Hand-over from the customer visit: agricultural spraying hexacopter, battery-powered, 10 litres.

The buyer builds crop sprayers for a large farm-machinery manufacturer, which sells them under its own name and reopens the price every January. They want 6,000 a year at about $2,100 ex works without battery packs, and expect a few per cent off each year after that.

Contractors spray small, wet or steep plots where a tractor can't go. Each flight carries 10 litres (10 kg) and lasts 0.14 h fully loaded, drawing no more than 3.8 kW. It must use the packs they already charge in the field: 44.4 V, 8 Ah, 108 x 190 x 52 mm, 2.1 kg, with XT90 plugs.

What they asked for:
- A 3 m strip, flown with the spray outlets 1.5 m above the crop. Lines good for 3.5 bar. A full tank gone within 4 minutes.
- No more than 2.2 m across the spinning propellers, to suit their landing mats.
- Between plots it rides in a pickup bay 0.9 m square and 0.8 m high. One person makes it ready and changes packs without tools.
- Two people lift it, so at most 20 kg with packs and an empty tank.
- It stands full on a 15 degree slope and survives a level 3 g landing with a full tank.
- If one motor stops, it still comes down under control.
- Outdoors from -10 to 50 °C, in pesticide mist, hosed down every evening.

Our side: we are a plastics moulding and light metalworking shop. Our moulds can't form threads, and their side cores can't draw at a slant. Motors, electronics, pump and fittings are bought in. The buyer compares our price with two rivals line by line, so anything dear has to earn its place.

The designer's answer:

## Thirty kilograms on six rotors

The limits allow 20 kg empty plus 10 kg of liquid. I expect 17.2 kg, so 27.2 kg full, or 4.5 kg a rotor. A direct-drive motor with a 584 mm propeller lifts 4.6 kg at 13.6 A. Six of them, with pump and electronics, take 6 x 13.6 + 1.65 = 83 A, and 83 A x 44.4 V = 3.7 kW.

A flight at the limit takes 3,800 W x 0.14 h = 532 Wh. One pack holds 355 Wh, so there are two, in parallel. Each plug then carries 42 A against its 45 A rating.

Hover needs 1.3 N m at each shaft, which is all the motor gives lastingly; its peak is 3.6 N m. Full thrust is 111 N a rotor, 666 N together, or 2.5 times the full weight. If one motor stops and the opposite one idles, four carry 27.2 / 4 = 6.8 kg each, or 67 N.

That gives two load cases: 111 N up at each motor, and a landing of 3 x 30 x 9.81 = 883 N, or 221 N a leg.

## Folding into the pickup bay

The rotors stand 703.5 mm from the centre, which leaves about 120 mm between neighbouring tips and a span of 1,991 mm. The arms must fold to fit the bay. Folded upward, they would stand over a metre high. They fold down.

The bay and the ground then bracket the hinge. At the canopy's rim, 168 mm out, a rotor would hang 535 mm below a hinge only 526 mm above the ground. Beyond about 340 mm, the folded machine outgrows 0.9 m. The hinge sits 278 mm out: the lowest pod clears the ground by about 50 mm, and the machine measures 776 mm across. The blades swing back along the arms first.

## Thrust shuts the joint

Thrust turns each arm about its hinge with 111 N x 0.4255 m = 47 N m. With the hinge on top, the latch would carry that. It goes 28 mm below the arm's axis, so that thrust presses the end faces together above. Over about 44 mm, bolt and faces each see 1.07 kN, or some 22 MPa of bearing pressure in the moulded lugs.

The latch on top holds only the arm's weight and landing jolts. It is a sprung stainless hook with a 7 degree wedge, which takes up play as it wears. It needs 0.8 to 1.4 N m by hand. Disc springs press friction linings in the hinge, so that a released arm sinks instead of dropping.

## Two tube triangles

Two 2 mm aluminium plates reaching out to the folds would weigh about 1 kg each and still need hinge blocks. Instead, six 30 x 1.5 mm tubes form two triangles, one on each side of a small 2 mm deck. Tubes and deck weigh 0.85 + 0.49 kg. The price is two arm heights, 32 mm apart.

At its socket an arm tube sees 111 N x 363 mm / 912 mm³ = 44 MPa, far below the 240 MPa yield of 6061-T6. Carbon tube would save about 0.7 kg over all twelve tubes, but costs several times as much. The mass limit has room, so the price aim decides for aluminium.

Each triangle corner is a fork whose tube sockets lie at a slant, where our side cores can't draw. It is therefore split level into two halves of PA6-GF30, held by two screws and a clamp ring on each prong. The rings are bored 34.9 mm and the prongs moulded to 34.6 mm: without that play, a ring wouldn't slide over a prong that comes out large. Pegs stop the tubes from pulling out. At 36,000 corners a year, the moulds cost less than machining.

## Controllers out in the wind

Six speed controllers lose about 3% of 3.6 kW, or 110 W. Under a sealed canopy that heat has no way out. Each goes into a die-cast A380 pod under its motor, on a finned floor in the rotor wash. The pod's two halves also clamp the arm tube. A green lamp at the pod's nose makes the machine easier to see.

The propeller hubs are milled from bar; the blades are moulded in glass-filled nylon, again for price.

## Legs round the tank

Legs straight down from the frame would put the skids 252 mm apart. With the centre of mass taken at deck height, 570 mm, the machine would tip at 12 degrees, and the tank wouldn't fit between them. Leaning 20 degrees, they put the skids 627 mm apart. The legs are 20 x 2 mm tube: 221 N x 172 mm / 464 mm³ = 82 MPa in the landing. The skids are 20 x 2.5 mm tube with rubber feet.

## A tank that no screw pierces

The tank is blown in HDPE, which withstands pesticides. Two injection-moulded halves would put over a metre of weld under liquid. The mould pinches four ears, which rest on brackets on the legs. The floor slopes to a sump. Sixteen blind pockets take heat-set inserts for tray, pump, flow meter, clips and spares. Necks and caps are moulded apart and threaded on the lathe; the necks are then spin-welded on.

Packs lie on a 2 mm tray between padded tabs, under two hook-and-loop straps that pass through channels in the tank.

## Spray without a boom

Four 110 degree nozzles hang under the two side pods and the two rear ones. The outer pair is 1,407 mm apart, so no boom is needed. At 3 bar they pass about 4 x 0.8 = 3.2 L/min; the pump gives 5. A rubber link lets each nozzle yield to a knock. White 8 mm hoses rise beside the front legs and are tied under the arms.

## Leads and power

Arm leads run inside the tubes, held by a rubber bung at the root, with slack for the fold. A fused board under the canopy feeds everything. Since the packs can sag below the pump's 44 V, a converter gives it 54 V. The pack plugs are the main switch.

Each pack has its own 100 A fuse. If one pack drops out, the other faces 83 A, or 90 A at 18.7 kg, which is half as much again as a 60 A fuse is rated for. A hard climb also draws 90 A from each pack and sags the voltage as far, so the flight controller sets each sudden sag against the thrust it is calling for. If the thrust doesn't explain the sag, it takes a pack for lost, limits thrust and lands at once.

## Order of building and service

Tubes, deck and clamps are bolted up in a jig, then the electronics go on. The tank, with tray, pump and flow meter already on it, slides up the two right legs before the left legs go in; changing it later is workshop work. Arms are built up on the bench with the lower half of their corner, so that their leads can be laid into the open fork. The ASA canopy closes on foam seals. The packs go in last, from the nose.

## Check

- Payload: met, 10 litres in a tank that holds about 11 to the brim.
- Flight time: to be tested; 0.75 x 16 Ah / 83 A = 0.14 h leaves a quarter of the charge. At 18.7 kg and 90 A that falls to 0.13 h, which the new drive must make good.
- Power: missed at the upper mass; 3.7 kW in hover at 27.2 kg, but about 4.0 kW if the empty mass comes to 18.7 kg. A hard climb takes 2 x 90 A x 44.4 V = 8.0 kW for seconds; the buyer must say whether the limit covers that.
- Packs: fit met, with two of the buyer's own, 108 x 190 x 52 mm; 42 A through a 45 A plug is to be tested.
- Strip width: to be tested. The fans' edges reach well past 3 m, but rotor wash decides the even part.
- 3.5 bar: to be tested on the moulded nozzle mounts and the flow meter; the push-in fittings are rated at 10 bar.
- Emptying: to be tested; about 3.1 minutes if the pump holds 3 bar at that flow.
- Span: met, 1,991 mm of 2,200 mm.
- Bay: met, 776 mm across of 900 mm and 706 mm high of 800 mm.
- No tools: met; latches, blades, straps and plugs all work by hand.
- Empty mass: to be weighed; 17.2 to 18.7 kg by estimate, which leaves 1.3 kg for the stronger motors and larger propellers.
- Slope: met standing still, 23 degrees fore and aft and 28 sideways, against 15.
- 3 g landing: to be tested; the leg tubes hold by the sum above, 82 MPa against 240, but the moulded leg sockets are unproven.
- One motor out: to be tested; at 67 N a motor needs 1.3 x 67 / 45 = 1.9 N m, past its lasting torque, so the new drive must bear that for a whole descent.
- Heat, cold, pesticide mist and hosing: to be tested; solvents may crack the PC lens and ASA canopy, which would then need another plastic.
- Price: not costed. Parts, moulds and labour at 6,000 a year must be set against $2,100 without packs, and against the yearly cut, before release. Aluminium tube, moulded corners and moulded blades serve it.

The weak spots come from my own choices and stay open. Hover uses the motors' whole lasting torque. If aluminium brings the machine to 18.7 kg, each rotor lifts 4.8 kg, which is past that torque; flight time shrinks, and each pack plug runs at its full 45 A. So the motor needs more lasting torque and a larger propeller, sized to hover the heavier machine within 3.8 kW; both add mass and price. If one pack drops out, the other's plug carries up to 90 A, its whole peak rating, until the machine is down; the new drive must draw less, or the buyer be asked for a heavier plug. The blown wall will be thin near the pump's pockets, so the first tank is to be cut there and its inserts pulled. Cross clamps and leg sockets keep some sharp inside corners. The sockets carry the tank in flight, so these corners must be rounded, with radii that still clear the screw heads.

The model that follows has neither the new drive nor the rounded corners yet. Next:

1. Choose the drive from thrust tests at 50 °C, then redo the sums for mass, full thrust, tip gaps, span and folding.
2. Load one pack through its plug, leads and 100 A fuse: 45 A for a whole flight, then 3.8 kW, and at least 90 A, for as long as a landing takes. Its protection board must not cut off. The sag measured here at 45 and 90 A tells the flight controller how much sag each thrust explains, and so when to take a pack for lost.
3. Correct the mould drawings before steel is cut, then make the 3 g landing.

All three hold up the release, and so does the costing.

design.py (build123d, millimetres) builds the pieces and their assembly, and ends with product, the parts list, where each made piece names the folder of its shop programs. Its other words: bodies: what moves as one, the first standing still; joins: how the copies of a body hold; joints: a tree, each at 0 in the pose drawn; stops: copies that meet at the end of a range; springs: their two ends; order: each copy with the way it comes from, and how far; show: about six seconds of the product at work; carries: the load of its use; yearly: how many are made in a year; spec: the ratings, loads, sizes and flows of such a product; drives: what moves each axis; tools: tool points with their payload; balances: it walks, flies, swims or balances; harnesses: wires and cables with their ends, holds and runs, cut to length. Part 1 of 4:

FILE: design.py
"""Ten-litre agricultural spraying hexacopter: two stacked tube triangles, six arms that fold downward. The nose is +y."""
from collections import namedtuple
from functools import cache
from math import cos, radians, sin, tan

from build123d import *


def sind(angle):
    return sin(radians(angle))


def cosd(angle):
    return cos(radians(angle))


def tand(angle):
    return tan(radians(angle))


def polar(radius, angle, z=0):
    return Vector(radius * cosd(angle), radius * sind(angle), z)


# A hole cut in a jig: its mouth, way, diameter and depth; pitch and length of its thread; whether it is reamed.
Drilled = namedtuple("Drilled", "at along d depth pitch thread reamed", defaults=(0, 0, False))
SIDES = (1, -1)
UP, DOWN = (Align.CENTER, Align.CENTER, Align.MIN), (Align.CENTER, Align.CENTER, Align.MAX)
DRAFT, CORE_DRAFT, CAST_DRAFT, SHUT_OFF = 1, 0.6, 2.5, 3.5
LEAD_IN = 0.5
CLEAR_M3, CLEAR_M4, CLEAR_M5 = 3.4, 4.5, 5.3
INSERT_D, INSERT_L = 4, 6  # M3 heat-set insert
WASHER_M3, WASHER_M4, WASHER_M5, WASHER_M6 = 0.5, 0.8, 1, 1.6  # ISO 7089, thickness

# Frame
ROTOR_R = 1407 / 2
NODE_R = 262  # centre to a corner of either triangle
TUBE, TUBE_WALL = 30, 1.5
DECK_Z, DECK_T, DECK_FLAT = 569, 2, 166
DECK_TOP = DECK_Z + DECK_T
ARM_Z = (DECK_TOP + TUBE / 2, DECK_Z - TUBE / 2) * 3  # one triangle lies on the deck, the other under it
SIDE_R, SIDE_HALF = NODE_R / 2, NODE_R * cosd(30)
CROSS_R, CROSS_Y = SIDE_R / cosd(30), SIDE_R * tand(30)
FRAME_TUBE_L = 397
CABLE_SLOT, TRIM_T, TRIM_W = (50, 16), 0.8, 2.5
BOND = 0.3  # play of a bonded tube at the bottom of its socket
CLAMP_BOLT, CLAMP_RIM, CLAMP_FOOT, CLAMP_GAP, CLAMP_WALL, SADDLE_HALF = 21.5, 3.5, 4, 0.25, 2.5, 19
STANDOFF_L = 30

# Corner, fold and latch: x runs out along the arm from the triangle's corner
SLEEVE, PRONG_L = 36, 60
PRONG_SEAT = SIDE_HALF - FRAME_TUBE_L / 2
PASSAGE, PASSAGE_LIP = 27.4, 25.6  # cable way; its lip keeps the leads off a tube's sawn end
RING_BORE, RING_W, RING_WALL, RING_SLIT, RING_LUG, RING_SCREW_Z = 34.6, 13, 2, 3, 8, -23  # a 34.9 mm tube clamp round each prong's mouth, drawn as tightened: its 0.3 mm of play lets it slide on
PRONG_SLIT, PEG_AT, PEG_D = 0.6, 40, 6  # the halves stand apart under the ring, so that it squeezes them onto the tube
CORNER_SCREW_X, CORNER_SCREW_Z, CORNER_BOSS, CORNER_PILOT, CORNER_SPIGOT = (-18, -39), -15.5, 10, 3.4, (7, 2)
SPOT, CROSS_SPAN = 7, 39  # seat of a cross bolt; from its head to its nut
FOLD_X, ROOT_SEAT, ROOT_BOLT, ROOT_END = 26, 35, 61, 78
HINGE_X, HINGE_Z, HINGE_D, HINGE_L, CHEEK_R = 16, -28, 6, 35, 9.5
LUG_Y, CHEEK_Y, LATCH_LUG_Y = (5, 9.3), (10.35, 14.7), (1.5, 5.7)
DISC_D, DISC_T, DISCS, LINING_D, LINING_T = 12.5, 0.7, 5, 18, 1  # disc springs press the cheeks on two linings with 600 N: 2.7 N m, which lets an arm down gently
STACK_H = HINGE_L - 2 * CHEEK_Y[1] - WASHER_M6
HEEL_X, HEEL_Z, HEEL_T, HEEL_PAD = 24.8, -52, 3.6, 12  # stops the folded arm
LUG_TOP, CHEEK_TOP = -12, -8
LUG_OUTLINE = [(-16, LUG_TOP), (HEEL_X + (LUG_TOP - HEEL_Z) * tand(DRAFT), LUG_TOP), (HEEL_X, HEEL_Z), (17, HEEL_Z), (3, -36)]
CATCH_X, PIVOT_X, PIN_Z, PIN_D = 19, 46, 25.5, 3
CATCH_PIN_L, PIVOT_PIN_L, PIN_PLAY, REST_X, REST_GAP = 18, 20, 0.1, 30, 1
GRIP_PIN_X, GRIP_PIN_Z, GRIP_PIN_D = 72.5, 30.5, 2
HOOK_T, HOOK_W, HOOK_TOP = 1.5, 15, 37.5
HOOK_X = (7, 77)
WEDGE, TOOTH_Z, THROAT_Z = 7, 20.5, 29  # the tooth is a self-locking wedge that draws the fold shut and follows its wear
TOOTH = [(CATCH_X - PIN_D / 2 / cosd(WEDGE) + (z - PIN_Z) * tand(WEDGE), z) for z in (TOOTH_Z, THROAT_Z)]
HOOK_EDGE = [(HOOK_X[0], 27), (13, TOOTH_Z), *TOOTH, (24, THROAT_Z), (36, 21), (51, 21), (HOOK_X[1], 26.5)]
GRIP_X, GRIP_WALL = (40, 93), 2
GRIP_EDGE = [(GRIP_X[0] - 1, 21), (53, 21), (GRIP_X[1] + 1, 29.5)]
SPRING_X, SPRING_Z, SPRING_D, SPRING_WIRE, SPRING_FREE = 63, 18.5, 10.5, 1.4, 22.5  # 45 N shut, 81 N open
SPRING_L = HOOK_TOP - HOOK_T - SPRING_Z
ARM_TUBE_L = 354
BUNG_D, BUNG_BORE, BUNG_T = 27.8, 8, 8  # grips the arm's leads at the fold and shuts the tube
FOLD_RANGE, LATCH_RANGE = 90, 14

# Motor pod: the origin lies on the rotor's and the tube's axes
POD_R, POD_TOP, POD_DEEP, POD_WALL, POD_GAP = 36, 20, 22, 2.5, 0.6
POD_NECK = [(-54, -21), (-14, -25), (-14, 25), (-54, 21)]
POD_NOSE_X = 45
POD_NOSE = [(14, -27), (POD_NOSE_X, -21), (POD_NOSE_X, 21), (14, 27)]
POD_NECK_H, POD_NOSE_H = 19, 9
POD_TAIL = -97
POD_EAR = (-85, 21, 50, 6)  # middle, length, width, height
POD_CLAMP_SCREWS = [(x, side * 20.5) for x in (-90.5, -79.5) for side in SIDES]
POD_NOSE_SCREWS = [(20, side * 23.5) for side in SIDES]
POD_RIVET_X, POD_RIVET_Z, POD_RIVET_D = -66, 19, 4
FIN_H, FIN_T, FIN_PITCH = 4, 2, 5
GASKET_T, GASKET_W, LIMITER_D = 1.5, 3.5, 6
LENS_W, LENS_H, LENS_OUT, LENS_WALL, LENS_FLANGE, LENS_Z = 29, 12.6, 6, 1.5, 33, -7
LAMP_BOARD = (31, 12, 1.6)
ESC = (48, 34, 11)
DRAIN_D, DRAINS = 3, [(-12, 27), (39.5, 0)]  # the lowest places of a pod in flight and folded

# Motor 6215: z = 0 is its foot
MOTOR_D, MOTOR_H, MOTOR_SEAT, MOTOR_PCD, MOTOR_LEADS_X = 69.4, 32, 35, 40, 24
STATOR_D, STATOR_H, STATOR_Z, SLOTS, POLES = 62, 15, 9, 24, 28
SHAFT_D, PILOT_D = 10, 8
BEARING_D, BEARING_W, BEARING_Z = 22, 6, (2, 20)  # 6900
MOTOR_SCREWS = [polar(MOTOR_PCD / 2, 45 + 90 * i) for i in range(4)]

# Propeller, 23 x 8.8 inches
PROP_D, BLADE_PIVOT, BLADE_EYE, BLADE_ROOT_T, BLADE_BOLT = 584, 30, 31, 12, 5
BUSH_D, WASHER_T, WAVE_H = 12, 0.5, 1  # the bolt clamps a bush; a wave washer sets the friction
BUSH_L = WAVE_H + BLADE_ROOT_T + 2 * WASHER_T
BLADE_L = PROP_D / 2 - BLADE_PIVOT
BLADE_ROWS = [(26, 30, 9, 8, 0), (38, 35, 6.6, 16, -1), (56, 44, 5, 21, -2), (82, 50, 4.4, 18, -2), (115, 49, 4, 14, -1),
              (150, 45, 3.6, 11, 0), (190, 38, 3, 9, 0), (225, 31, 2.5, 8, -1), (248, 24, 2.1, 7, -2), (BLADE_L, 12, 1.6, 7, -5)]  # station, chord, thickness, pitch angle, sweep
AEROFOIL = [(0.03, 0.27, 0.17), (0.12, 0.55, 0.26), (0.32, 0.74, 0.26), (0.65, 0.55, 0.2)]  # along the chord; share of the thickness above and below it
TRAILING_EDGE, BLADE_SHANK = 0.9, 12  # the flat root runs so far from the pivot, and then blends into the aerofoil
ROOT_SKIN, ROOT_SLOT, ROOT_SLOT_Y, ROOT_SLOT_END = 4, 2.6, (3.9, 10.8), (43, 24)  # the root is cored out from below
HUB_W, HUB_T, HUB_BLOCK, HUB_SCREW_X, HUB_PLATE_T = 22, 7, 27, 8.5, 3
HUB_H = HUB_T + BUSH_L
PROP_ANGLE = (100, -17, 75, 118, -27, 55)
BLADE_SWING = 95  # a blade swings ahead and back until its root meets the hub; it is stowed at 90

# Canopy: z = 0 is the underside of its rim
CANOPY_Z, CANOPY_WALL, CANOPY_BLEND = DECK_TOP + 2, 2.3, 10
RIM_FLAT, RIM_T = 168, 2.5
CANOPY_ROWS = [(0, 160.5), (46, 146.5), (65, 110)]  # height, centre to a flat
ARCH_Y, ARCH_R, HOOD_X = 59, 23.5, 162.5
ARCH_Z = ARM_Z[0] - CANOPY_Z
SEAL_X, SEAL_T, SEAL_END = (156.5, 165.5), 3, 84.9  # foam: its edges, its thickness, where two seals meet
SEAL_SQUEEZE = 1.8  # at the hood and again at the tube: together 30% of an arch seal
POST_R, POST_L = 102, 50

# Landing gear: along a leg, z = 0 is the top of its socket
LEG, LEG_WALL, LEG_LEAN, LEG_L, LEG_SEAT = 20, 2, 20, 526, 9
LEG_TOP, LEG_INSET = DECK_Z - CLAMP_FOOT - STANDOFF_L, 5  # a leg starts inboard of its crossing, which leaves room for a driver
LEG_X = SIDE_R - LEG_INSET
FOOT_D, FOOT_L, FOOT_END, FOOT_GROOVES = 40, 66, 8, (13, 29, 45)
FOOT_BORE, SOCKET_LEDGE = LEG - 1, 2.5  # a foot is stretched over its skid; a leg bears on this ledge
SKID_Z, SKID_L, SKID_WALL = FOOT_D / 2, 548, 2.5
LEG_REACH = (LEG_TOP - SKID_Z) / cosd(LEG_LEAN)
COLLAR, LEG_SPAN, SOCKET_L, SOCKET_BOLT, SOCKET_RIM, FLANGE_T = 26, 29, 46, 36, 5.5, 4
TEE_HALF, TEE_L, TEE_BOLT, SKID_BOLT = 25, 54, 42, -19

# Tank
TANK_BLEND, TANK_WAIST, TANK_TOP, TANK_FLOOR = 12, 325, 364, 242
TANK_WALL = 3.4  # the mean: a blown wall is thinner at its blends
TANK_SIDES = [(-90, 220), (-60, 228), (-25, 210), (0, 186), (25, 206), (40, 216), (90, 280)]  # bearing and distance of each facet at the waist
TANK_LEAN, TANK_SHOULDER, SHOULDER_LEAN, TANK_BAND = 20, 348, 50, 3  # an upright band blunts the waist
BELLY_Y, BELLY_SLOPE, BILGE_X, BILGE_SLOPE, BOW_Y, BOW_SLOPE = 28, 13, 76, 35, 140, 30
EAR_X, EAR_T, EAR_WASHER_T, EAR_SLEEVE, POCKET_X, POCKET_R, POCKET_FLARE = 170, 5, 2, 10, 178, 20, 12
FILLER_Y, FILLER_D, SUMP_Y, SUMP_D, OUTLET_BOSS = 196, 80, 85, 40, 9
NECK_H, NECK_THREAD, NECK_PITCH = 22.5, 12, 4  # no mould here forms a thread: necks and caps are threaded on the lathe, and the necks welded on
NECK_WALL, NECK_FLANGE, NECK_SPIGOT, NECK_RELIEF = 5, 4.5, 2.5, (2.5, 6)
CAP_WALL, CAP_SEAL_T, CAP_SEAL_SET, SEAL_W, SEAL_GRIP = 2.5, 2, 1.7, 6, 0.6
VALVE_STEM, VENT_D, VENT_R, STRAINER_H = 2.5, 2, 3.6, 20
CAP_STOCK, CAP_SEAT, CAP_RELIEF = 2.2, 1.2, (0.2, 6)  # the thread runs out in a groove
NEEDLE_D, PLUG_D, PLUG_T = 12, 20, 2.5  # the blow needle's hole in the nose, drilled clean, and the plug that is spin-welded into it
CHANNEL_W, CHANNEL_DEEP, CHANNEL_FLANK = 30, 5, 25  # the battery straps pass under the tray here
BRACKET_DEPTH = (LEG_TOP - TANK_WAIST + EAR_T / 2) / cosd(LEG_LEAN)
BRACKET_REACH = LEG_X + BRACKET_DEPTH * sind(LEG_LEAN) - EAR_X
BRACKET_L, BRACKET_BOLT, BRACKET_W, BRACKET_TIP = 28, 18, 22, BRACKET_REACH + 10
TANK_INSERT_D, TANK_INSERT_L, INSERT_POCKET = 6.4, 8, 9.5  # M4 inserts are melted into blind pockets of the unbroken wall, as the blow mould holds none
INSERT_HOLE = 5.7  # the hole for an M4 heat-set insert, drafted from a pocket's floor: the hot knurls sink into its wall
INSERT_PILOT, INSERT_GROOVE_D, INSERT_GROOVE_W = 5.6, 5.3, 1.5  # the pilot starts in the cold pocket; the melt fills the groove between the two knurls
KNURL_ROOT, KNURL_W, KNURL_TEETH = 5.7, 2.8, 24
SPARE_X, SPARE_Z = 42.5, (338, 355)  # four more on the tail, for a radar

# Battery tray and packs
TRAY_Z, TRAY_T, TRAY_W, TRAY_Y, HANDLE_Y = TANK_TOP, 2, 252, (-113, 117), -170
TAB_W, TAB_L, TAB_PLAY, TAB_PAD = 50, 13, 3, (50, 12, 2)  # lanced, padded tabs stop each pack fore and aft
TRAY_SCREWS = [(side * 118, y) for y in (-85, 95) for side in SIDES]
PACK, PACK_X, PACK_Y, PACK_LEAD = (108, 190, 52), 55, 10, 45
PACK_PAD = (16, 180, 2)
STRAP_W, STRAP_T, STRAP_Y = 25, 1.5, (-35, 55)

# Spray gear
PUMP_Y, PUMP_L, PUMP_W, PUMP_AXIS, PUMP_PORT = -125, 123, 76, 27, (32, 40)
PUMP_SCREWS = [(side * 31, y) for y in (-40, 0) for side in SIDES]
METER_AT, METER_AXIS, METER_PORT, METER_SCREWS = (50, 69), 18, 32, [(16, 16), (-16, -16)]
NOZZLE_SCREW_Y, MOUNT_L, MOUNT_D, MOUNT_W, MOUNT_FLANGE, MOUNT_PORT = 17.5, 20, 16.4, 26, 3, (-20, -11)
LINK_D, LINK_BORE, LINK_L, LINK_RANGE = 23, 13, 54, 20  # a rubber link lets the nozzle give way
SPIGOT_D, SPIGOT_L, BARB_D, BARB_L, BAND_W, BAND_T, BAND_AT = 13.5, 15, 14.6, 5, 7, 0.6, 5  # for 13 mm hose and ear clamps
STALK_D, STALK_L = 18, 58
STALK_BORE, STALK_THREAD, STALK_PITCH, STALK_END, STALK_RELIEF = 10, 16, 1.5, 12, (13.7, 3)  # the relief holds a 13 x 1.5 O-ring
NOZZLE_L, NOZZLE_CAP_L = 54, 25
G18, G14 = (9.73, 0.907), (13.16, 1.337)  # ISO 228 pipe threads G1/8 and G1/4: diameter, pitch
HOSE, SUCTION_HOSE, FITTING_D = 8, 12, 14
HOSE_BORES = {HOSE: 5, SUCTION_HOSE: 8}
SPLITTER_DEPTH, SPLITTER_L, SPLITTER_PITCH = 318, 42, 15

# Antenna
MAST_AT, MAST_L, MAST_CLAMP_L, MAST_SCREW_Y, MAST_EAR, MAST_SEAT, MAST_SOCKET = 80, 84, 30, 20.5, 11, 18.5, 40
MAST_WALL, MAST_EAR_H, MAST_BOSS_H, MAST_GAP, MAST_PILOT = 1.5, 4, 9.5, 0.4, 2.4
PUCK_D, PUCK_H, PUCK_SOCKET, PUCK_GLAND = 68, 17, 14, (-32, 0, -3)

# Under the canopy
BOARD_R, BOARD_T, BOARD_POST, SOCKET_R = 72, 2, 6, 60
BOARD_Z = DECK_TOP + BOARD_POST
BOARD_SCREWS = [(sx * 30, sy * 22) for sx in SIDES for sy in SIDES]
FEED_Y, FEED_PITCH, FEED_DRILL = -52, 13, 4.6  # the leads of both packs come up through the deck here
FEED_REFS = (1, 10)
FEED_PADS = [(-side * FEED_PITCH / 2, FEED_Y + row * FEED_PITCH / 2) for row in SIDES for side in SIDES]
OUTLETS = {"pump": 210, "power module": 90}  # bearings of the two XT30 sockets; the six XT60 serve the arms
PLATE, PLATE_POST = (70, 54, 2), 12
PLATE_Z = BOARD_Z + BOARD_T + PLATE_POST
PAD = (48, 36, 3)
CONTROLLER, RECEIVER, POWER_MODULE, CONVERTER = (54, 40, 15), (24, 40, 12), (26, 40, 12), (30, 44, 16)
CONTROLLER_Z = PLATE_Z + PLATE[2] + PAD[2]
BAY_R, LEAD_R = 130, 98
GROMMET_HOLE, GROMMET_BORE, FEED_HOLE, FEED_BORE = 25, 19, 35, 28
GROMMETS = [polar(LEAD_R, angle) for angle in (150, 270, 30, -15, 226)]  # three lower arms, antenna, spray gear
AERIALS, AERIAL_L, AERIAL_STUD, AERIAL_THREAD = [polar(92, side * 66) for side in SIDES], 85, 9, (6.35, 0.706)  # SMA bulkhead, 1/4-36
FUSE_BOX = (56, 42, 22)
ARM_AMPS, OUTLET_AMPS = 13.6, {"pump": 1.5, "power module": 0.15}  # hovering with a full tank


# Shapes that several pieces use
def facing(origin, way):
    return Plane(origin=origin, z_dir=way)


def turned(profile, plane=Plane.XY, blend=()):
    """A (radius, height) outline revolved about the plane's normal; blend: (corner, radius) pairs."""
    with BuildPart() as body:
        with BuildSketch(Plane.XZ) as outline:
            Polygon(*profile, align=None)
            for corner, radius in blend:
                fillet(outline.vertices().sort_by_distance((*profile[corner], 0))[0], radius)
        revolve(axis=Axis.Z)
    return plane.location * body.part


def ring(outer, inner, low, high, plane=Plane.XY):
    return turned([(inner / 2, low), (outer / 2, low), (outer / 2, high), (inner / 2, high)], plane)


def tube_socket(d, seat, mouth, plane=Plane.XY):
    """The room for a bonded tube: a shoulder, draft and a lead-in."""
    low = (d + BOND) / 2
    high = low + (mouth - seat) * tand(CORE_DRAFT)
    return turned([(0, seat), (low, seat), (high, mouth - LEAD_IN), (high + LEAD_IN, mouth), (0, mouth)], plane)


def prism(outline, plane, low, high):
    with BuildPart() as body:
        with BuildSketch(plane.offset(low)):
            Polygon(*outline, align=None)
        extrude(amount=high - low, dir=plane.z_dir)
    return body.part


def twin_ribs(outline, across, root, tip):
    """Two ribs with this outline in x and z, mirrored in y, that thin by their draft from the root's height to the tip's."""
    lean = abs(tip - root) * tand(CORE_DRAFT)
    with BuildPart() as ribs:
        extrude(Plane.XZ * outline, amount=across[1] + 1, both=True)
        with BuildSketch(Plane.YZ):
            Polygon((across[0], root), (across[1], root), (across[1] - lean, tip), (across[0] + lean, tip), align=None)
            mirror(about=Plane.YZ)
        extrude(amount=100, both=True, mode=Mode.INTERSECT)
    return ribs.part


def outline_of(points, radius=0, corners=None):
    with BuildSketch() as sketch:
        Polygon(*points, align=None)
        if radius:
            fillet([sketch.vertices().sort_by_distance((*points[i], 0))[0] for i in corners or range(len(points))], radius)
    return sketch.sketch


def drill(holes):
    """Cuts jig-drilled holes into the piece that is being built."""
    for hole in holes:
        core = round(hole.d - hole.pitch, 1) / 2 if hole.pitch else hole.d / 2
        mouth = [(hole.d / 2, 0), (hole.d / 2, hole.thread), (core, hole.thread)] if hole.pitch else [(core, 0)]
        add(turned([(0, 0), *mouth, (core, hole.depth), (0, hole.depth + 0.6 * core)], facing(hole.at, hole.along)), mode=Mode.SUBTRACT)


def across(x, z, d, width, reamed=False):
    return Drilled((x, -width / 2, z), (0, 1, 0), d, width + 1, reamed=reamed)


def faceted(facets, blend, inset):
    """A convex body within these (point, outward normal) facets, all edges blended; inset moves its skin inward."""
    with BuildPart() as body:
        Box(2000, 2000, 2000)
        for point, normal in facets:
            split(bisect_by=facing(point, normal).offset(-blend), keep=Keep.BOTTOM)
        offset(amount=blend - inset, kind=Kind.ARC)
    return body.part


def facet(bearing, distance, z, rise):
    """A facet that looks toward the bearing, its normal rising by so many degrees."""
    return polar(distance, bearing, z), polar(cosd(rise), bearing, sind(rise))


# Frame
PRONGS = [Plane(origin=(0, 0, 0), x_dir=polar(cosd(45), side * 60, -sind(45)), z_dir=polar(1, side * 150)) for side in SIDES]
ROOT_HOLES = [across(ROOT_BOLT, 0, CLEAR_M3, CROSS_SPAN), across(HINGE_X, HINGE_Z, HINGE_D + 0.05, 2 * CHEEK_Y[1] + 0.2, True),
              across(PIVOT_X, PIN_Z, PIN_D, 2 * LATCH_LUG_Y[1])]
FRAME_TUBE_HOLES = [Drilled((side * (SIDE_HALF - PEG_AT), 0, -TUBE / 2), (0, 0, 1), PEG_D, 4) for side in SIDES]
ARM_TUBE_HOLES = [across(ROOT_BOLT - ROOT_SEAT, 0, CLEAR_M3, TUBE),
                  Drilled((ROTOR_R + POD_RIVET_X - NODE_R - ROOT_SEAT, 0, TUBE / 2), (0, 0, -1), POD_RIVET_D + 0.2, 4)]


def make_frame_tube():
    with BuildPart() as tube:
        add(ring(TUBE, TUBE - 2 * TUBE_WALL, -FRAME_TUBE_L / 2, FRAME_TUBE_L / 2, Plane.YZ))
        with BuildSketch(Plane.XZ):  # the arm's leads come out here, on the neutral axis
            SlotOverall(*CABLE_SLOT)
        extrude(amount=TUBE, mode=Mode.SUBTRACT)
        drill(FRAME_TUBE_HOLES)
    return tube.part


def make_arm_tube():
    with BuildPart() as tube:
        add(ring(TUBE, TUBE - 2 * TUBE_WALL, 0, ARM_TUBE_L, Plane.YZ))
        drill(ARM_TUBE_HOLES)
    return tube.part


def ball_ended(d, length):
    with BuildPart() as body:
        with BuildSketch(Plane.XZ):
            with BuildLine():
                RadiusArc((-d / 2, 0), (0, d / 2), d / 2)
                Polyline((0, d / 2), (length, d / 2), (length, 0), (-d / 2, 0))
            make_face()
        revolve(axis=Axis.X)
    return body.part


def corner_cores():
    """The cable way through a corner: its stem, then its two prongs."""
    way = [(0, 2), (PASSAGE / 2 - 0.6, 2), (PASSAGE / 2, PRONG_SEAT - 5), (PASSAGE_LIP / 2, PRONG_SEAT - 1), (PASSAGE_LIP / 2, PRONG_SEAT), (0, PRONG_SEAT)]
    return [ball_ended(PASSAGE, FOLD_X), *(turned(way, prong) for prong in PRONGS)]


def prong_slits(grow=0):
    """The gap between the halves under each ring."""
    start = PRONG_L - RING_W
    edge = [(start - 2, 0), (start - 1, PRONG_SLIT), (PRONG_L + 1 + grow, PRONG_SLIT), (PRONG_L + 2 + grow, 0)]
    return [prism([*edge, *((x, -z) for x, z in edge[2:0:-1])], Plane.XZ.rotated((0, 0, side * 150)), -SLEEVE / 2 - 1, SLEEVE / 2 + 1) for side in SIDES]


def corner_holes(half):
    return [across(CATCH_X, PIN_Z, PIN_D, 2 * LATCH_LUG_Y[1]) if half > 0 else across(HINGE_X, HINGE_Z, HINGE_D + 0.05, 2 * LUG_Y[1], True)]


def latch_lugs(x, z):
    return twin_ribs(outline_of([(x - 6.5, 15), (x + 6.5, 15), (x + 4.5, z + 4.8), (x - 4.5, z + 4.8)], 3, (2, 3)), LATCH_LUG_Y, 15, z + 5)


def hinge_knuckle():
    """Two lugs, boxed in by the heel in front of the hinge bolt and by a rib behind it."""
    outline = outline_of(LUG_OUTLINE, 3, (3, 4))
    with BuildPart() as knuckle:
        extrude(Plane.XZ * outline, amount=LUG_Y[1], both=True)
        with BuildSketch(Plane.XY.offset(LUG_TOP)):
            for back, front in ((HINGE_X - 4.5, HEEL_X - HEEL_T), (-20, HINGE_X - 8)):
                with Locations(((back + front) / 2, 0)):
                    RectangleRounded(front - back, 2 * LUG_Y[0], 1.5)
        extrude(amount=HEEL_Z - LUG_TOP, taper=-CORE_DRAFT, mode=Mode.SUBTRACT)
    return knuckle.part


def corner_boss(half):
    """A screw boss and its bore; the upper half's spigot enters the lower half and takes the shear between them."""
    r, (spigot, depth), lean = CORNER_BOSS / 2, CORNER_SPIGOT, -CORNER_SCREW_Z * tand(CORE_DRAFT)
    if half > 0:
        return [(0, -depth), (spigot / 2, -depth), (spigot / 2, 0), (0, 0)], [(0, -depth), (CORNER_PILOT / 2 + lean, -depth), (CORNER_PILOT / 2, 11), (0, 11)]
    return [], [(0, 0), (spigot / 2 + 0.05, 0), (spigot / 2 + 0.05, -depth - BOND), (CLEAR_M4 / 2 + lean, -depth - BOND), (CLEAR_M4 / 2, CORNER_SCREW_Z),
                (r - 0.6, CORNER_SCREW_Z), (r - 0.4, -SLEEVE / 2), (0, -SLEEVE / 2)]


def make_corner(half, drilled=True):
    """The upper (1) or lower (-1) half of the fork. Two screws from below and a ring round each prong draw the halves onto the tubes."""
    ring_seat, r, high = PRONG_L - RING_W, CORNER_BOSS / 2, -half * CORNER_SCREW_Z
    prong = [(0, 2), (SLEEVE / 2 - 0.5, 2), (SLEEVE / 2, ring_seat), (RING_BORE / 2, ring_seat), (RING_BORE / 2, PRONG_L - LEAD_IN), (RING_BORE / 2 - LEAD_IN, PRONG_L), (0, PRONG_L)]
    spigot, bore = corner_boss(half)
    with BuildPart() as corner:
        add([ball_ended(SLEEVE, FOLD_X), *(turned(prong, plane) for plane in PRONGS)])
        add(latch_lugs(CATCH_X, PIN_Z) if half > 0 else hinge_knuckle())
        for room in corner_cores():
            add(room, mode=Mode.SUBTRACT)
        split(bisect_by=Plane.XY, keep=Keep.TOP if half > 0 else Keep.BOTTOM)  # two halves, since side cores can't draw at a slant
        for x, lean in zip(CORNER_SCREW_X, (0.3, -0.3)):  # one inside the fork, one in its crotch
            add(turned([(0, 0), (r, 0), (r + lean, high), (0, high)], Plane((x, 0, 0))))
        for plane in PRONGS:
            add(ring(TUBE, 0, PRONG_SEAT, PRONG_L, plane), mode=Mode.SUBTRACT)
        add(prong_slits(), mode=Mode.SUBTRACT)
        with Locations(*((x, 0) for x in CORNER_SCREW_X)):
            if spigot:
                add(turned(spigot))
            add(turned(bore), mode=Mode.SUBTRACT)
        if half < 0:
            with Locations(*(polar(PEG_AT, side * 150, -TUBE / 2 - 1) for side in SIDES)):  # a peg clocks each tube and takes its pull
                Cone(PEG_D / 2 - 0.03, PEG_D / 2 - 0.15, TUBE_WALL + 1.5, align=UP)
        drill(corner_holes(half) if drilled else [])
    return corner.part


def root_core():
    way = [(0, FOLD_X), (PASSAGE / 2 + 0.3, FOLD_X), (PASSAGE / 2 + 0.5, ROOT_SEAT), (0, ROOT_SEAT)]
    return turned(way, Plane.YZ) + tube_socket(TUBE, ROOT_SEAT, ROOT_END, Plane.YZ)


def cheek_outline():
    low, back = HINGE_Z - CHEEK_R, HINGE_X - CHEEK_R
    with BuildSketch() as cheek:
        with BuildLine():
            Polyline((HINGE_X, HINGE_Z + CHEEK_R), (FOLD_X, HINGE_Z + CHEEK_R + 0.4), (FOLD_X, CHEEK_TOP), (56, CHEEK_TOP), (FOLD_X + 2, low))
            Line((FOLD_X + 2, low), (HINGE_X, low))
            ThreePointArc((HINGE_X, low), (back, HINGE_Z), (HINGE_X, HINGE_Z + CHEEK_R))
        make_face()
    return cheek.sketch


def make_arm_root(drilled=True):
    roof = HOOK_TOP - HOOK_T
    with BuildPart() as guide:  # it seats and guides the latch spring, and stops the opened hook
        r = SPRING_D / 2 - SPRING_WIRE - 0.2
        add(turned([(0, 15), (SPRING_D / 2 + 0.2, 15), (SPRING_D / 2 + 0.1, SPRING_Z), (r, SPRING_Z), (r - 0.3, roof), (r - 1.6, roof), (r - 1.9, SPRING_Z), (0, SPRING_Z)], Plane((SPRING_X, 0, 0))))
        split(bisect_by=Plane(Pos(PIVOT_X, 0, PIN_Z) * Rot(0, LATCH_RANGE, 0)).offset(roof - PIN_Z), keep=Keep.BOTTOM)
    with BuildPart() as root:
        add(ring(SLEEVE, 0, FOLD_X, ROOT_END, Plane.YZ))
        add(ring(SPOT, 0, -CROSS_SPAN / 2, CROSS_SPAN / 2, facing((ROOT_BOLT, 0, 0), (0, 1, 0))))
        lean = (CHEEK_TOP - HINGE_Z) * tand(CORE_DRAFT)
        add(twin_ribs(cheek_outline(), (CHEEK_Y[0] - lean, CHEEK_Y[1] + lean), CHEEK_TOP, HINGE_Z - CHEEK_R - 1))
        x, z = HINGE_X + HINGE_Z - HEEL_Z, HINGE_Z + HEEL_X - HINGE_X  # the heel lands flat on this pad
        pad = [(FOLD_X, -10), *((at, z + (x - at) * tand(DRAFT)) for at in (FOLD_X, x + 2)), (x + 8, -10)]
        add(prism(pad, Plane.XZ, -HEEL_PAD / 2, HEEL_PAD / 2))
        with Locations((REST_X, 0, roof - REST_GAP)):  # with the arm folded, the hook waits on this post for the catch pin
            Cone(2.3, 1.9, roof - SLEEVE / 2, align=DOWN)
        add([latch_lugs(PIVOT_X, PIN_Z), guide.part])
        add(root_core(), mode=Mode.SUBTRACT)
        drill(ROOT_HOLES if drilled else [])
    return root.part


def make_cable_bung():
    with BuildPart() as bung:
        add(ring(BUNG_D, BUNG_BORE, 0, BUNG_T))
    return bung.part


HOOK_HOLES = [(PIVOT_X, PIN_Z, PIN_D + PIN_PLAY), (GRIP_PIN_X, GRIP_PIN_Z, GRIP_PIN_D)]


def make_latch_hook():
    """A stainless channel; its two teeth ride over the catch pin as the arm is raised."""
    with BuildPart() as hook:
        with BuildSketch(Plane.YZ):
            for wall, mode in ((0, Mode.ADD), (HOOK_T, Mode.SUBTRACT)):
                RectangleRounded(HOOK_W - 2 * wall, 2 * (HOOK_TOP - wall), 2 * HOOK_T - wall, mode=mode)
        extrude(amount=HOOK_X[1] + 1)
        with BuildSketch(Plane.XZ):
            add(outline_of([*HOOK_EDGE, (HOOK_X[1], HOOK_TOP + 1), (HOOK_X[0], HOOK_TOP + 1)], HOOK_T / 2, range(1, len(HOOK_EDGE) - 1)))
            for x, z, d in HOOK_HOLES:
                with Locations((x, z)):
                    Circle(d / 2, mode=Mode.SUBTRACT)
        extrude(amount=HOOK_W, both=True, mode=Mode.INTERSECT)
    return hook.part


GRIP_W = HOOK_W + 0.4 + 2 * GRIP_WALL
GRIP_HOLES = [across(x, z, d + 2 * PIN_PLAY, GRIP_W + 1) for x, z, d in HOOK_HOLES]


def grip_block(inset):
    start = GRIP_X[0] - 4 * inset
    half = GRIP_W / 2 - inset
    with BuildPart() as block:
        with BuildSketch(Plane.XY.offset(HOOK_TOP + GRIP_WALL - inset)):
            add(outline_of([(start, -half), (GRIP_X[1] - inset, -half), (GRIP_X[1] - inset, half), (start, half)], 5 - inset, (1, 2)))
        extrude(amount=-20, taper=-DRAFT)
        fillet(block.edges().group_by(Axis.Z)[-1].sort_by(Axis.X)[1:], 2.8 - inset)
    return block.part


def make_latch_grip(drilled=True):
    with BuildPart() as grip:
        add(grip_block(0))
        add(grip_block(GRIP_WALL), mode=Mode.SUBTRACT)
        add(prism([*GRIP_EDGE, (GRIP_EDGE[-1][0], 0), (GRIP_EDGE[0][0], 0)], Plane.XZ, -GRIP_W, GRIP_W), mode=Mode.SUBTRACT)
        drill(GRIP_HOLES if drilled else [])
    return grip.part


def make_latch_spring():
    with BuildPart() as spring:  # the envelope of its coils, as fitted
        add(ring(SPRING_D, SPRING_D - 2 * SPRING_WIRE, 0, SPRING_L))
    return spring.part


def rhombus(hand, half=CLAMP_BOLT, other=None):
    """The points that lie half from a tube along x, and as far from the tube that crosses it at 60 degrees."""
    return [((hand * sy * half * cosd(60) + sx * (other or half)) / sind(60), sy * half) for sx, sy in ((-1, -1), (1, -1), (1, 1), (-1, 1))]


def arch(radius, centre, foot, lean=DRAFT):
    """An inverted U whose legs spread by their draft."""
    spring = (radius * cosd(lean), centre + radius * sind(lean))
    half = spring[0] + (spring[1] - foot) * tand(lean)
    with BuildSketch() as sketch:
        with BuildLine():
            Polyline((-spring[0], spring[1]), (-half, foot), (half, foot), spring)
            ThreePointArc(spring, (0, centre + radius), (-spring[0], spring[1]))
        make_face()
    return sketch.sketch


def make_cross_clamp(hand):
    """Presses a frame tube to the deck; its feet stand a little clear, and spring down on the deck under the bolts."""
    with BuildPart() as clamp:
        extrude(Plane.YZ * arch(TUBE / 2 + CLAMP_WALL, TUBE / 2, CLAMP_GAP, 2 * DRAFT), amount=60, both=True)
        extrude(outline_of(rhombus(hand, CLAMP_BOLT, SADDLE_HALF)), amount=TUBE + 5, taper=DRAFT, mode=Mode.INTERSECT)
        with BuildSketch(Plane.XY.offset(CLAMP_GAP)):
            add(outline_of(rhombus(hand, CLAMP_BOLT + CLAMP_RIM), CLAMP_RIM))
        extrude(amount=CLAMP_FOOT - CLAMP_GAP, taper=DRAFT)
        extrude(Plane.YZ * arch(TUBE / 2, TUBE / 2, 0, SHUT_OFF), amount=60, both=True, mode=Mode.SUBTRACT)
        with Locations(*rhombus(hand)):
            Cylinder(CLEAR_M3 / 2, CLAMP_FOOT, align=UP, mode=Mode.SUBTRACT)
    return clamp.part


# Each crossing: its bearing, the bearing of its upper tube, and the hand of its two clamps
CROSSINGS = [(30 + 60 * i, 120 * (i // 2) + 150, 1 if i % 2 else -1) for i in range(6)]
CROSS_BOLTS = [[polar(CROSS_R, at) + Vector(p).rotate(Axis.Z, along) for p in rhombus(hand)] for at, along, hand in CROSSINGS]
POSTS = [polar(POST_R, 120 * i) for i in range(3)]


def make_deck():
    with BuildPart() as deck:
        with BuildSketch() as plate:
            RegularPolygon(DECK_FLAT, 6, major_radius=False, rotation=30)
            fillet(plate.vertices(), 8)
            with Locations(*(p for bolts in CROSS_BOLTS for p in bolts), *POSTS, *BOARD_SCREWS):
                Circle(CLEAR_M3 / 2, mode=Mode.SUBTRACT)
            with Locations(*GROMMETS):
                Circle(GROMMET_HOLE / 2, mode=Mode.SUBTRACT)
            with Locations((0, FEED_Y)):
                Circle(FEED_HOLE / 2, mode=Mode.SUBTRACT)
            with Locations(*AERIALS):
                Circle(3.25, mode=Mode.SUBTRACT)
        extrude(amount=DECK_T)
    return deck.part


def make_controller_plate():
    with BuildPart() as plate:
        with BuildSketch():
            RectangleRounded(*PLATE[:2], 5)
            with Locations(*BOARD_SCREWS):
                Circle(CLEAR_M3 / 2, mode=Mode.SUBTRACT)
        extrude(amount=PLATE[2])
    return plate.part


def make_distribution_board():
    with BuildPart() as board:
        with BuildSketch():
            RegularPolygon(BOARD_R, 12, major_radius=False, rotation=15)
            with Locations(*BOARD_SCREWS):
                Circle(1.6, mode=Mode.SUBTRACT)
            with Locations(*FEED_PADS):
                Circle(FEED_DRILL / 2, mode=Mode.SUBTRACT)
        extrude(amount=BOARD_T)
    return board.part


def make_slab(length, width, thickness, radius=0):
    with BuildPart() as slab:
        with BuildSketch():
            RectangleRounded(length, width, radius) if radius else Rectangle(length, width)
        extrude(amount=thickness)
    return slab.part


def make_damping_pad():
    return make_slab(*PAD, 3)


def make_battery_pad():
    return make_slab(*PACK_PAD, 3)


def make_tab_pad():
    return make_slab(*TAB_PAD, 3)


def make_lamp_board():
    return make_slab(*LAMP_BOARD)


# Canopy
@cache
def canopy_dome(inset):
    slopes = [(flat, z, Vector(z2 - z, flat - flat2).get_angle(Vector(1, 0))) for (z, flat), (z2, flat2) in zip(CANOPY_ROWS, CANOPY_ROWS[1:])]
    facets = [facet(60 * i, *slope) for i in range(6) for slope in slopes]
    return faceted([*facets, facet(0, 0, CANOPY_ROWS[-1][0], 90), facet(0, 0, -2 * CANOPY_BLEND, -90)], CANOPY_BLEND, inset)


def canopy_arches(radius, reach, foot):
    """Six tunnels, for the tubes of the upper triangle."""
    with BuildPart() as pair:
        with BuildSketch(Plane.YZ.offset(HOOD_X - 18)):
            with Locations(*((side * ARCH_Y, 0) for side in SIDES)):
                add(arch(radius, ARCH_Z, foot, SHUT_OFF))
        extrude(amount=40)
        split(bisect_by=facing(*facet(0, reach, 0, 3 * DRAFT)), keep=Keep.BOTTOM)
    return [Rot(0, 0, 120 * i) * pair.part for i in range(3)]


def make_canopy():
    boss_z, roof = DECK_TOP + POST_L - CANOPY_Z, CANOPY_ROWS[-1][0] - CANOPY_WALL
    with BuildPart() as canopy:
        add(canopy_dome(0))
        split(bisect_by=Plane.XY)
        with BuildSketch() as rim:
            RegularPolygon(RIM_FLAT, 6, major_radius=False, rotation=30)
            fillet(rim.vertices(), CANOPY_BLEND)
        extrude(amount=RIM_T, taper=DRAFT)
        add(canopy_arches(ARCH_R + CANOPY_WALL, HOOD_X, 1))
        add(canopy_dome(CANOPY_WALL), mode=Mode.SUBTRACT)
        add(canopy_arches(ARCH_R, RIM_FLAT + 5, -1), mode=Mode.SUBTRACT)
        with Locations(*POSTS):  # bosses for M3 inserts
            add(turned([(2, boss_z), (3.8, boss_z), (4, roof + 0.5), (0, roof + 0.5), (0, roof), (1.8, roof), (2, boss_z + 6)]))
    return canopy.part


def make_arch_seal():
    """Closes the canopy's two arches on one flat round their tubes."""
    foot = DECK_TOP - CANOPY_Z
    with BuildPart() as seal:
        with BuildSketch(Plane.YZ.offset(SEAL_X[0])):
            with Locations(*((side * ARCH_Y, 0) for side in SIDES)):
                add(arch(ARCH_R + SEAL_SQUEEZE, ARCH_Z, foot, SHUT_OFF))
            with Locations((0, foot)):
                Rectangle(2 * ARCH_Y, SEAL_T, align=(Align.CENTER, Align.MIN))
        extrude(amount=SEAL_X[1] - SEAL_X[0])
        for side in SIDES:
            extrude(Pos(NODE_R, 0, 0) * Rot(0, 0, side * 150) * (Plane.YZ * arch(TUBE / 2 - SEAL_SQUEEZE, ARCH_Z, foot - 1, SHUT_OFF)), amount=NODE_R, both=True, mode=Mode.SUBTRACT)
    return seal.part


def make_rim_seal():
    """Runs along a plain flat and round both its corners, up to the arch seals."""
    inner, outer = SEAL_X
    half = [polar(outer / cosd(30), 30), *(polar(x, 60) + polar(SEAL_END, -30) for x in (outer, inner)), polar(inner / cosd(30), 30)]
    with BuildPart() as seal:
        extrude(outline_of([*((p.X, p.Y) for p in half), *((p.X, -p.Y) for p in half[::-1])], 8, (0, 7)), amount=SEAL_T, dir=(0, 0, 1))
    return seal.part


# Motor pod
def pod_block(inset, drum, nose):
    """Half a pod, from the joint face upward: the drum under the motor, the neck toward the tube and the nose."""
    radius = POD_R - inset
    with BuildPart() as block:
        add(turned([(0, 0), (radius, 0), (radius - (drum - inset) * tand(CAST_DRAFT), drum - inset), (0, drum - inset)], blend=[(2, 1.2)]))
        for plan, height in ((POD_NECK, POD_NECK_H), (POD_NOSE, nose)):
            with BuildPart() as lobe:
                with BuildSketch():
                    add(outline_of(plan, 4.5))
                    if inset:
                        offset(amount=-inset)
                extrude(amount=height - inset, taper=CAST_DRAFT)
                fillet(lobe.edges().group_by(Axis.Z)[-1], 3.4 - inset)
    return block.part


def pod_shell(drum, nose):
    ear_x, ear_l, ear_w, ear_h = POD_EAR
    with BuildPart() as room:
        add(pod_block(POD_WALL, drum, nose))
        with Locations(*POD_NOSE_SCREWS):
            Cone(3.2, 3.2 + drum * tand(CAST_DRAFT), drum, align=UP, mode=Mode.SUBTRACT)
    with BuildPart() as shell:
        add(ring(SLEEVE, 0, POD_TAIL, POD_NECK[0][0] + 4, Plane.YZ))
        split(bisect_by=facing(*facet(180, -POD_TAIL - 0.1, 0, CAST_DRAFT)), keep=Keep.BOTTOM)
        with BuildSketch():
            with Locations((ear_x, 0)):
                RectangleRounded(ear_l, ear_w, 4.5)
        extrude(amount=ear_h, taper=CAST_DRAFT)
        add(pod_block(0, drum, nose))
        split(bisect_by=Plane.XY.offset(POD_GAP))
        add(room.part, mode=Mode.SUBTRACT)
        add(ring(TUBE, 0, POD_TAIL - 1, POD_NECK[0][0] + 5, Plane.YZ), mode=Mode.SUBTRACT)  # clamps the 30 mm tube
    return shell.part


POD_TOP_HOLES = [*(Drilled((x, y, POD_GAP), (0, 0, 1), 3, 12, 0.5, 9) for x, y in POD_NOSE_SCREWS),
                 *(Drilled((x, y, POD_GAP), (0, 0, 1), CLEAR_M3, POD_EAR[3]) for x, y in POD_CLAMP_SCREWS),
                 *(Drilled((p.X, p.Y, POD_TOP), (0, 0, -1), CLEAR_M4, POD_WALL + 1) for p in MOTOR_SCREWS),
                 Drilled((POD_RIVET_X, 0, POD_RIVET_Z), (0, 0, -1), POD_RIVET_D + 0.1, 6)]
POD_BASE_HOLES = [*(Drilled((x, y, -POD_GAP), (0, 0, -1), CLEAR_M3, POD_DEEP) for x, y in POD_NOSE_SCREWS),
                  *(Drilled((x, y, -POD_GAP), (0, 0, -1), 3, 9, 0.5, 7) for x, y in POD_CLAMP_SCREWS),
                  *(Drilled((0, side * NOZZLE_SCREW_Y, -POD_DEEP - FIN_H), (0, 0, 1), 3, 10, 0.5, 8) for side in SIDES),
                  *(Drilled((x, y, -POD_DEEP), (0, 0, 1), DRAIN_D, 7) for x, y in DRAINS)]
LENS_SEAT = Plane(origin=(POD_NOSE_X - POD_WALL + LENS_Z * tand(CAST_DRAFT), 0, LENS_Z), x_dir=(0, 1, 0), z_dir=polar(cosd(CAST_DRAFT), 0, -sind(CAST_DRAFT)))


def make_motor_mount(drilled=True):
    with BuildPart() as mount:
        add(pod_shell(POD_TOP, POD_NOSE_H))
        with Locations((POD_RIVET_X, 0, POD_RIVET_Z)):
            Cone(5.2, 4.8, 3, align=DOWN)
        with BuildSketch(Plane.XY.offset(POD_TOP - POD_WALL)):  # room for the shaft's end and the phase leads
            Circle(10)
            with Locations((MOTOR_LEADS_X, 0)):
                SlotOverall(18, 10, rotation=90)
        extrude(amount=POD_WALL, taper=2 * CAST_DRAFT, mode=Mode.SUBTRACT)
        drill(POD_TOP_HOLES if drilled else [])
    return mount.part


def lens_notch():
    half, low = LENS_W / 2 + 0.1, LENS_Z - LENS_H / 2 - 0.2
    top = half - low * tand(SHUT_OFF)
    return prism([(-half, low), (half, low), (top, 0), (-top, 0)], Plane.YZ, POD_NOSE_X - 4, 2 * POD_NOSE_X)


def make_pod_cover(drilled=True):
    """The pod's lower half: heat sink of the speed controller, and the other jaw of the tube clamp."""
    with BuildPart() as cover:
        add(pod_shell(POD_DEEP, POD_NECK_H).mirror(Plane.XY))
        with BuildSketch(Plane.XY.offset(-POD_DEEP)):
            with GridLocations(0, FIN_PITCH, 1, 5):
                SlotOverall(56, FIN_T)
            with GridLocations(0, 2 * NOZZLE_SCREW_Y, 1, 2):
                Circle(4)
        extrude(amount=-FIN_H, taper=2 * CAST_DRAFT)
        add(lens_notch(), mode=Mode.SUBTRACT)
        with BuildSketch(Plane.XY.offset(POD_WALL - POD_NECK_H - 0.5)):  # two stops behind the lamp board
            with Locations(*((LENS_SEAT.origin.X - LENS_WALL - LAMP_BOARD[2] - 1.7, side * 14) for side in SIDES)):
                Circle(1.5)
        extrude(amount=8, taper=CAST_DRAFT)
        drill(POD_BASE_HOLES if drilled else [])
    return cover.part


def make_pod_gasket():
    with BuildPart() as gasket:
        with BuildSketch():
            Circle(POD_R)
            add([outline_of(POD_NECK, 4.5), outline_of(POD_NOSE, 4.5)])
            offset(amount=-GASKET_W, mode=Mode.SUBTRACT)
            with Locations(*POD_NOSE_SCREWS):
                Circle(5)
                Circle(LIMITER_D / 2, mode=Mode.SUBTRACT)
            with Locations((POD_NECK[0][0], 0)):
                Rectangle(12, TUBE, mode=Mode.SUBTRACT)
        extrude(amount=GASKET_T)
    return gasket.part


def make_lens():
    with BuildPart() as lens:
        Box(LENS_FLANGE, LENS_H + 0.2, LENS_WALL, align=DOWN)
        with BuildSketch():
            RectangleRounded(LENS_W, LENS_H, 2.5)
        extrude(amount=LENS_OUT, taper=2 * DRAFT)
        fillet(lens.edges().group_by(Axis.Z)[-1], 1.8)
        with BuildSketch(Plane.XY.offset(-LENS_WALL)):
            RectangleRounded(LENS_W - 2 * LENS_WALL, LENS_H - 2 * LENS_WALL, 1)
        extrude(amount=LENS_OUT, taper=2 * DRAFT, mode=Mode.SUBTRACT)
    return lens.part


# Propeller
def blade_point(row, hand, along, lift=0):
    """A point of a blade section, along its chord from the leading edge; hand 1 turns anticlockwise, seen from above."""
    x, chord, _, pitch, sweep = row
    ahead = (0.5 - along) * chord
    return Vector(x, hand * (sweep + ahead * cosd(pitch)), ahead * sind(pitch) + lift)


def blade_section(row, hand):
    """Back, nose, face and trailing edge."""
    back = [*(blade_point(row, hand, at, above * row[2]) for at, above, _ in AEROFOIL), blade_point(row, hand, 1, TRAILING_EDGE / 2)]
    face = [*(blade_point(row, hand, at, -below * row[2]) for at, _, below in AEROFOIL), blade_point(row, hand, 1, -TRAILING_EDGE / 2)]
    steps = [at ** 0.5 for at, _, _ in AEROFOIL] + [1]
    skin = Edge.make_spline([*back[::-1], blade_point(row, hand, 0), *face], parameters=[-s for s in steps[::-1]] + [0] + steps)
    cuts = [0, *(skin.param_at_point(point) for point in (back[0], blade_point(row, hand, 0), face[0])), 1]
    tail = blade_point(row, hand, 1)
    return Face(Wire([*(skin.trim(a, b) for a, b in zip(cuts, cuts[1:])), Edge.make_line(face[-1], tail), Edge.make_line(tail, back[-1])]))


@cache
def blade_body(hand):
    with BuildPart() as blade:
        with BuildSketch():
            Circle(BLADE_EYE / 2)
            Rectangle(BLADE_EYE, BLADE_EYE, align=(Align.MIN, Align.CENTER))
        extrude(amount=BLADE_ROOT_T / 2, both=True, taper=DRAFT)
        split(bisect_by=Plane.YZ.offset(BLADE_SHANK), keep=Keep.BOTTOM)
        sections = [blade_section(row, hand) for row in BLADE_ROWS]
        loft([blade.faces().sort_by(Axis.X)[-1], sections[0]])
        loft(sections)
    return blade.part

def root_cores(hand):
    """A hairpin groove round the eye and two slots between its legs; they leave ribs along the blade's pull."""
    (inner, outer), (slot_end, leg_end), start = ROOT_SLOT_Y, ROOT_SLOT_END, BUSH_D / 2 + 3.6
    with BuildPart() as cores:
        with BuildSketch(Plane.XY.offset(BLADE_ROOT_T / 2 - ROOT_SKIN + 1)):
            with BuildLine():
                bend = ThreePointArc((0, outer), (-outer, 0), (0, -outer))
                for at, side in enumerate(SIDES):
                    Line(bend @ at, (slot_end if side == hand else leg_end, side * outer))
                offset(amount=ROOT_SLOT / 2)
            make_face()
            with Locations(*(((start + slot_end) / 2, side * inner) for side in SIDES)):
                SlotCenterToCenter(slot_end - start, ROOT_SLOT + 1)
        extrude(amount=-BLADE_ROOT_T, taper=-DRAFT)
        add(Pos(0, 0, -ROOT_SKIN) * blade_body(hand), mode=Mode.INTERSECT)
    return cores.part


def make_blade(hand):
    with BuildPart() as blade:
        add(blade_body(hand))
        Cylinder(BUSH_D / 2 + 0.1, BLADE_ROOT_T, mode=Mode.SUBTRACT)
        add(root_cores(hand), mode=Mode.SUBTRACT)
    return blade.part


def make_propeller_hub():
    with BuildPart() as hub:
        with BuildSketch():
            SlotCenterToCenter(2 * BLADE_PIVOT, HUB_W)
        extrude(amount=HUB_T)
        Box(HUB_BLOCK, HUB_W, HUB_H, align=UP)
        Cylinder(PILOT_D / 2, HUB_H, align=UP, mode=Mode.SUBTRACT)
        for x, d in ((BLADE_PIVOT, BLADE_BOLT), (HUB_SCREW_X, CLEAR_M4)):
            with GridLocations(2 * x, 0, 2, 1):
                Cylinder(d / 2, HUB_H, align=UP, mode=Mode.SUBTRACT)
    return hub.part


def make_hub_plate():
    with BuildPart() as plate:
        with BuildSketch():
            SlotCenterToCenter(2 * BLADE_PIVOT, HUB_W - 2)
            for x, d in ((BLADE_PIVOT, CLEAR_M5), (HUB_SCREW_X, CLEAR_M4)):
                with GridLocations(2 * x, 0, 2, 1):
                    Circle(d / 2, mode=Mode.SUBTRACT)
        extrude(amount=HUB_PLATE_T)
    return plate.part


# Landing gear
LEVEL = Plane.XY.rotated((0, LEG_LEAN, 0))  # a level plane, as a leg sees it
DOWNWARD = facing((0, 0, 0), (0, 0, -1))
LEG_HOLES = [across(0, -depth, CLEAR_M3, LEG) for depth in (SOCKET_BOLT, BRACKET_DEPTH + BRACKET_BOLT, LEG_REACH - TEE_BOLT)]
SKID_HOLES = [Drilled((-LEG / 2, side * CROSS_Y + SKID_BOLT, 0), (1, 0, 0), CLEAR_M3, LEG + 1) for side in SIDES]  # across, near the neutral axis
TEE_HOLES = [across(0, TEE_BOLT, CLEAR_M3, LEG_SPAN), Drilled((-LEG_SPAN / 2, SKID_BOLT, 0), (1, 0, 0), CLEAR_M3, LEG_SPAN + 1)]
BRACKET_HOLES = [across(0, -BRACKET_BOLT, CLEAR_M3, LEG_SPAN + 0.2),
                 Drilled(tuple(LEVEL.from_local_coords((-BRACKET_REACH, 0))), tuple(-LEVEL.z_dir), CLEAR_M4, FLANGE_T + 1)]


def make_leg():
    with BuildPart() as leg:
        add(ring(LEG, LEG - 2 * LEG_WALL, -LEG_SEAT - LEG_L, -LEG_SEAT))
        drill(LEG_HOLES)
    return leg.part


def make_skid():
    with BuildPart() as skid:
        add(ring(LEG, LEG - 2 * SKID_WALL, -SKID_L / 2, SKID_L / 2, Plane.XZ))
        drill(SKID_HOLES)
    return skid.part


def leg_collar(length, bolt):
    """A drafted boss round a leg, with a rib on each side for its cross bolt."""
    grow = 2 * (bolt + 10) * tand(CORE_DRAFT)
    with BuildPart() as collar:
        add(turned([(0, -10), ((COLLAR + grow) / 2, -10), (COLLAR / 2 - (length - bolt) * tand(CORE_DRAFT), length), (0, length)], DOWNWARD))
        with BuildSketch(Plane.XY.offset(10)):
            RectangleRounded(SPOT - 1 + grow, LEG_SPAN + grow, 0.8)
        extrude(amount=-10 - length, taper=CORE_DRAFT)
    return collar.part


def level_flange(outline):
    """A level plate under the origin, its edges drafted along the leg."""
    with BuildSketch() as smaller:
        add(outline)
        offset(amount=-0.15)
    with BuildPart() as flange:
        loft([LEVEL * outline, Pos(0, 0, -FLANGE_T / cosd(LEG_LEAN)) * (LEVEL * smaller.sketch)], ruled=True)
    return flange.part


def socket_holes(hand):
    return [across(0, -SOCKET_BOLT, CLEAR_M3, LEG_SPAN + 0.2),
            *(Drilled(tuple(LEVEL.from_local_coords((LEG_INSET - y, x))), tuple(-LEVEL.z_dir), CLEAR_M3, FLANGE_T + 1) for x, y in rhombus(hand))]


def make_leg_socket(hand, drilled=True):
    with BuildPart() as socket:
        add(leg_collar(SOCKET_L, SOCKET_BOLT))
        for bearing in range(0, 360, 90):  # gussets
            reach = 22 + LEG_INSET * cosd(bearing) / 2
            top = -3 - (reach - 1) * cosd(bearing) * tand(LEG_LEAN)
            with BuildPart(mode=Mode.PRIVATE) as gusset:
                add(prism([(0, -2), (reach, top), (12, -28), (0, -28)], Plane.XZ, -2, 2))
                add(prism([(-1.7, 10), (-1.2, -30), (1.2, -30), (1.7, 10)], Plane.YZ, -1, 30), mode=Mode.INTERSECT)
            add(gusset.part, rotation=(0, 0, bearing))
        split(bisect_by=LEVEL.offset(-1), keep=Keep.BOTTOM)
        add(level_flange(outline_of([(LEG_INSET - y, x) for x, y in rhombus(hand, CLAMP_BOLT + SOCKET_RIM)], SOCKET_RIM)))
        add(tube_socket(LEG, LEG_SEAT, SOCKET_L, DOWNWARD), mode=Mode.SUBTRACT)
        Cone(LEG / 2 - 1, LEG / 2 - 1.2, 2 * LEG_SEAT, mode=Mode.SUBTRACT)
        add(tube_socket(LEG, SOCKET_LEDGE - LEG_SEAT, LEG_SEAT), mode=Mode.SUBTRACT)  # cored out from above
        drill(socket_holes(hand) if drilled else [])
    return socket.part


def tee_cores():
    seat = LEG_REACH - LEG_SEAT - LEG_L
    drain = turned([(0, 0), (LEG / 2 - 1.4, 0), (LEG / 2 - 1.1, seat), (0, seat)])
    return [*(tube_socket(LEG, 0, TEE_HALF, Plane(origin=(0, 0, 0), x_dir=(0, 0, -1), z_dir=(0, side, 0))) for side in SIDES), drain + tube_socket(LEG, seat, TEE_L)]


def make_skid_tee(drilled=True):
    with BuildPart() as tee:
        add(ring(COLLAR, 0, -TEE_HALF, TEE_HALF, Plane.XZ))
        Cylinder(COLLAR / 2 - 0.4, TEE_L, align=UP)
        add(ring(SPOT, 0, -LEG_SPAN / 2, LEG_SPAN / 2, facing((0, 0, TEE_BOLT), (0, 1, 0))))
        add(ring(SPOT, 0, -LEG_SPAN / 2, LEG_SPAN / 2, facing((0, SKID_BOLT, 0), (1, 0, 0))))
        for core in tee_cores():
            add(core, mode=Mode.SUBTRACT)
        drill(TEE_HOLES if drilled else [])
    return tee.part


def make_foot():
    with BuildPart() as foot:
        add(turned([(LEG / 2 + 1, 0), (FOOT_D / 2, 0), (FOOT_D / 2, FOOT_L), (0, FOOT_L), (0, FOOT_L - FOOT_END), (FOOT_BORE / 2, FOOT_L - FOOT_END), (FOOT_BORE / 2, 3)],
                   blend=[(1, 4), (2, 8)]))
        for z in FOOT_GROOVES:
            add(turned([(FOOT_D / 2 + 1, z - 3.5), (FOOT_D / 2 + 1, z + 3.5), (FOOT_D / 2 - 4, z + 2), (FOOT_D / 2 - 4, z - 2)], blend=[(2, 1.5), (3, 1.5)]), mode=Mode.SUBTRACT)
    return foot.part


def make_tank_bracket(drilled=True):
    tip, half = -BRACKET_TIP, BRACKET_W / 2
    with BuildPart() as bracket:
        add(leg_collar(BRACKET_L, BRACKET_BOLT))
        end = LEVEL.from_local_coords((-BRACKET_REACH, 0, -3))
        add(twin_ribs(outline_of([(end.X, end.Z), (-7, 2 - BRACKET_L), (-4, 2 - BRACKET_L), (-4, -1)]), (half - 3.7, half - 0.5), 14, -BRACKET_L))
        split(bisect_by=LEVEL, keep=Keep.BOTTOM)
        add(level_flange(outline_of([(tip, -half), (0, -half), (0, half), (tip, half)], 9, (0, 3))))
        add(tube_socket(LEG, -5, BRACKET_L, DOWNWARD), mode=Mode.SUBTRACT)
        drill(BRACKET_HOLES if drilled else [])
    return bracket.part


# Tank
TANK_FACETS = [*TANK_SIDES, *((180 - bearing, distance) for bearing, distance in TANK_SIDES[1:-1])]
BELLY = Plane(origin=(0, PUMP_Y, TANK_FLOOR + (BELLY_Y - PUMP_Y) * tand(BELLY_SLOPE)), x_dir=(-1, 0, 0), z_dir=(0, -sind(BELLY_SLOPE), -cosd(BELLY_SLOPE)))
METER_SEAT = Plane(origin=(*METER_AT, TANK_FLOOR), x_dir=(-1, 0, 0), z_dir=(0, 0, -1))
EARS = [(sx * EAR_X, sy * CROSS_Y) for sx in SIDES for sy in (sx, -sx)]


def flank(index, along, z=TANK_WAIST):
    """A seat on one side of the tank: on the band at its waist, above that, or on its shoulder."""
    bearing, distance = TANK_SIDES[index]
    rise = 0 if z == TANK_WAIST else TANK_LEAN if z < TANK_SHOULDER else SHOULDER_LEAN
    back = (min(z, TANK_SHOULDER) - TANK_WAIST) * tand(TANK_LEAN) + max(z - TANK_SHOULDER, 0) * tand(SHOULDER_LEAN)
    point, normal = facet(bearing, distance - max(back, TANK_BAND), z, rise)
    return Plane(origin=point + polar(along, bearing + 90), x_dir=polar(1, bearing + 90), z_dir=normal).location


TRAY_SEATS = [Pos(x, y, TANK_TOP) for x, y in TRAY_SCREWS]
PUMP_SEATS = [BELLY.location * Pos(x, y) for x, y in PUMP_SCREWS]
METER_SEATS = [METER_SEAT.location * Pos(x, y) for x, y in METER_SCREWS]
CLIP_SEATS = [flank(0, 0) * Rot(0, 0, 180), flank(1, 0)]
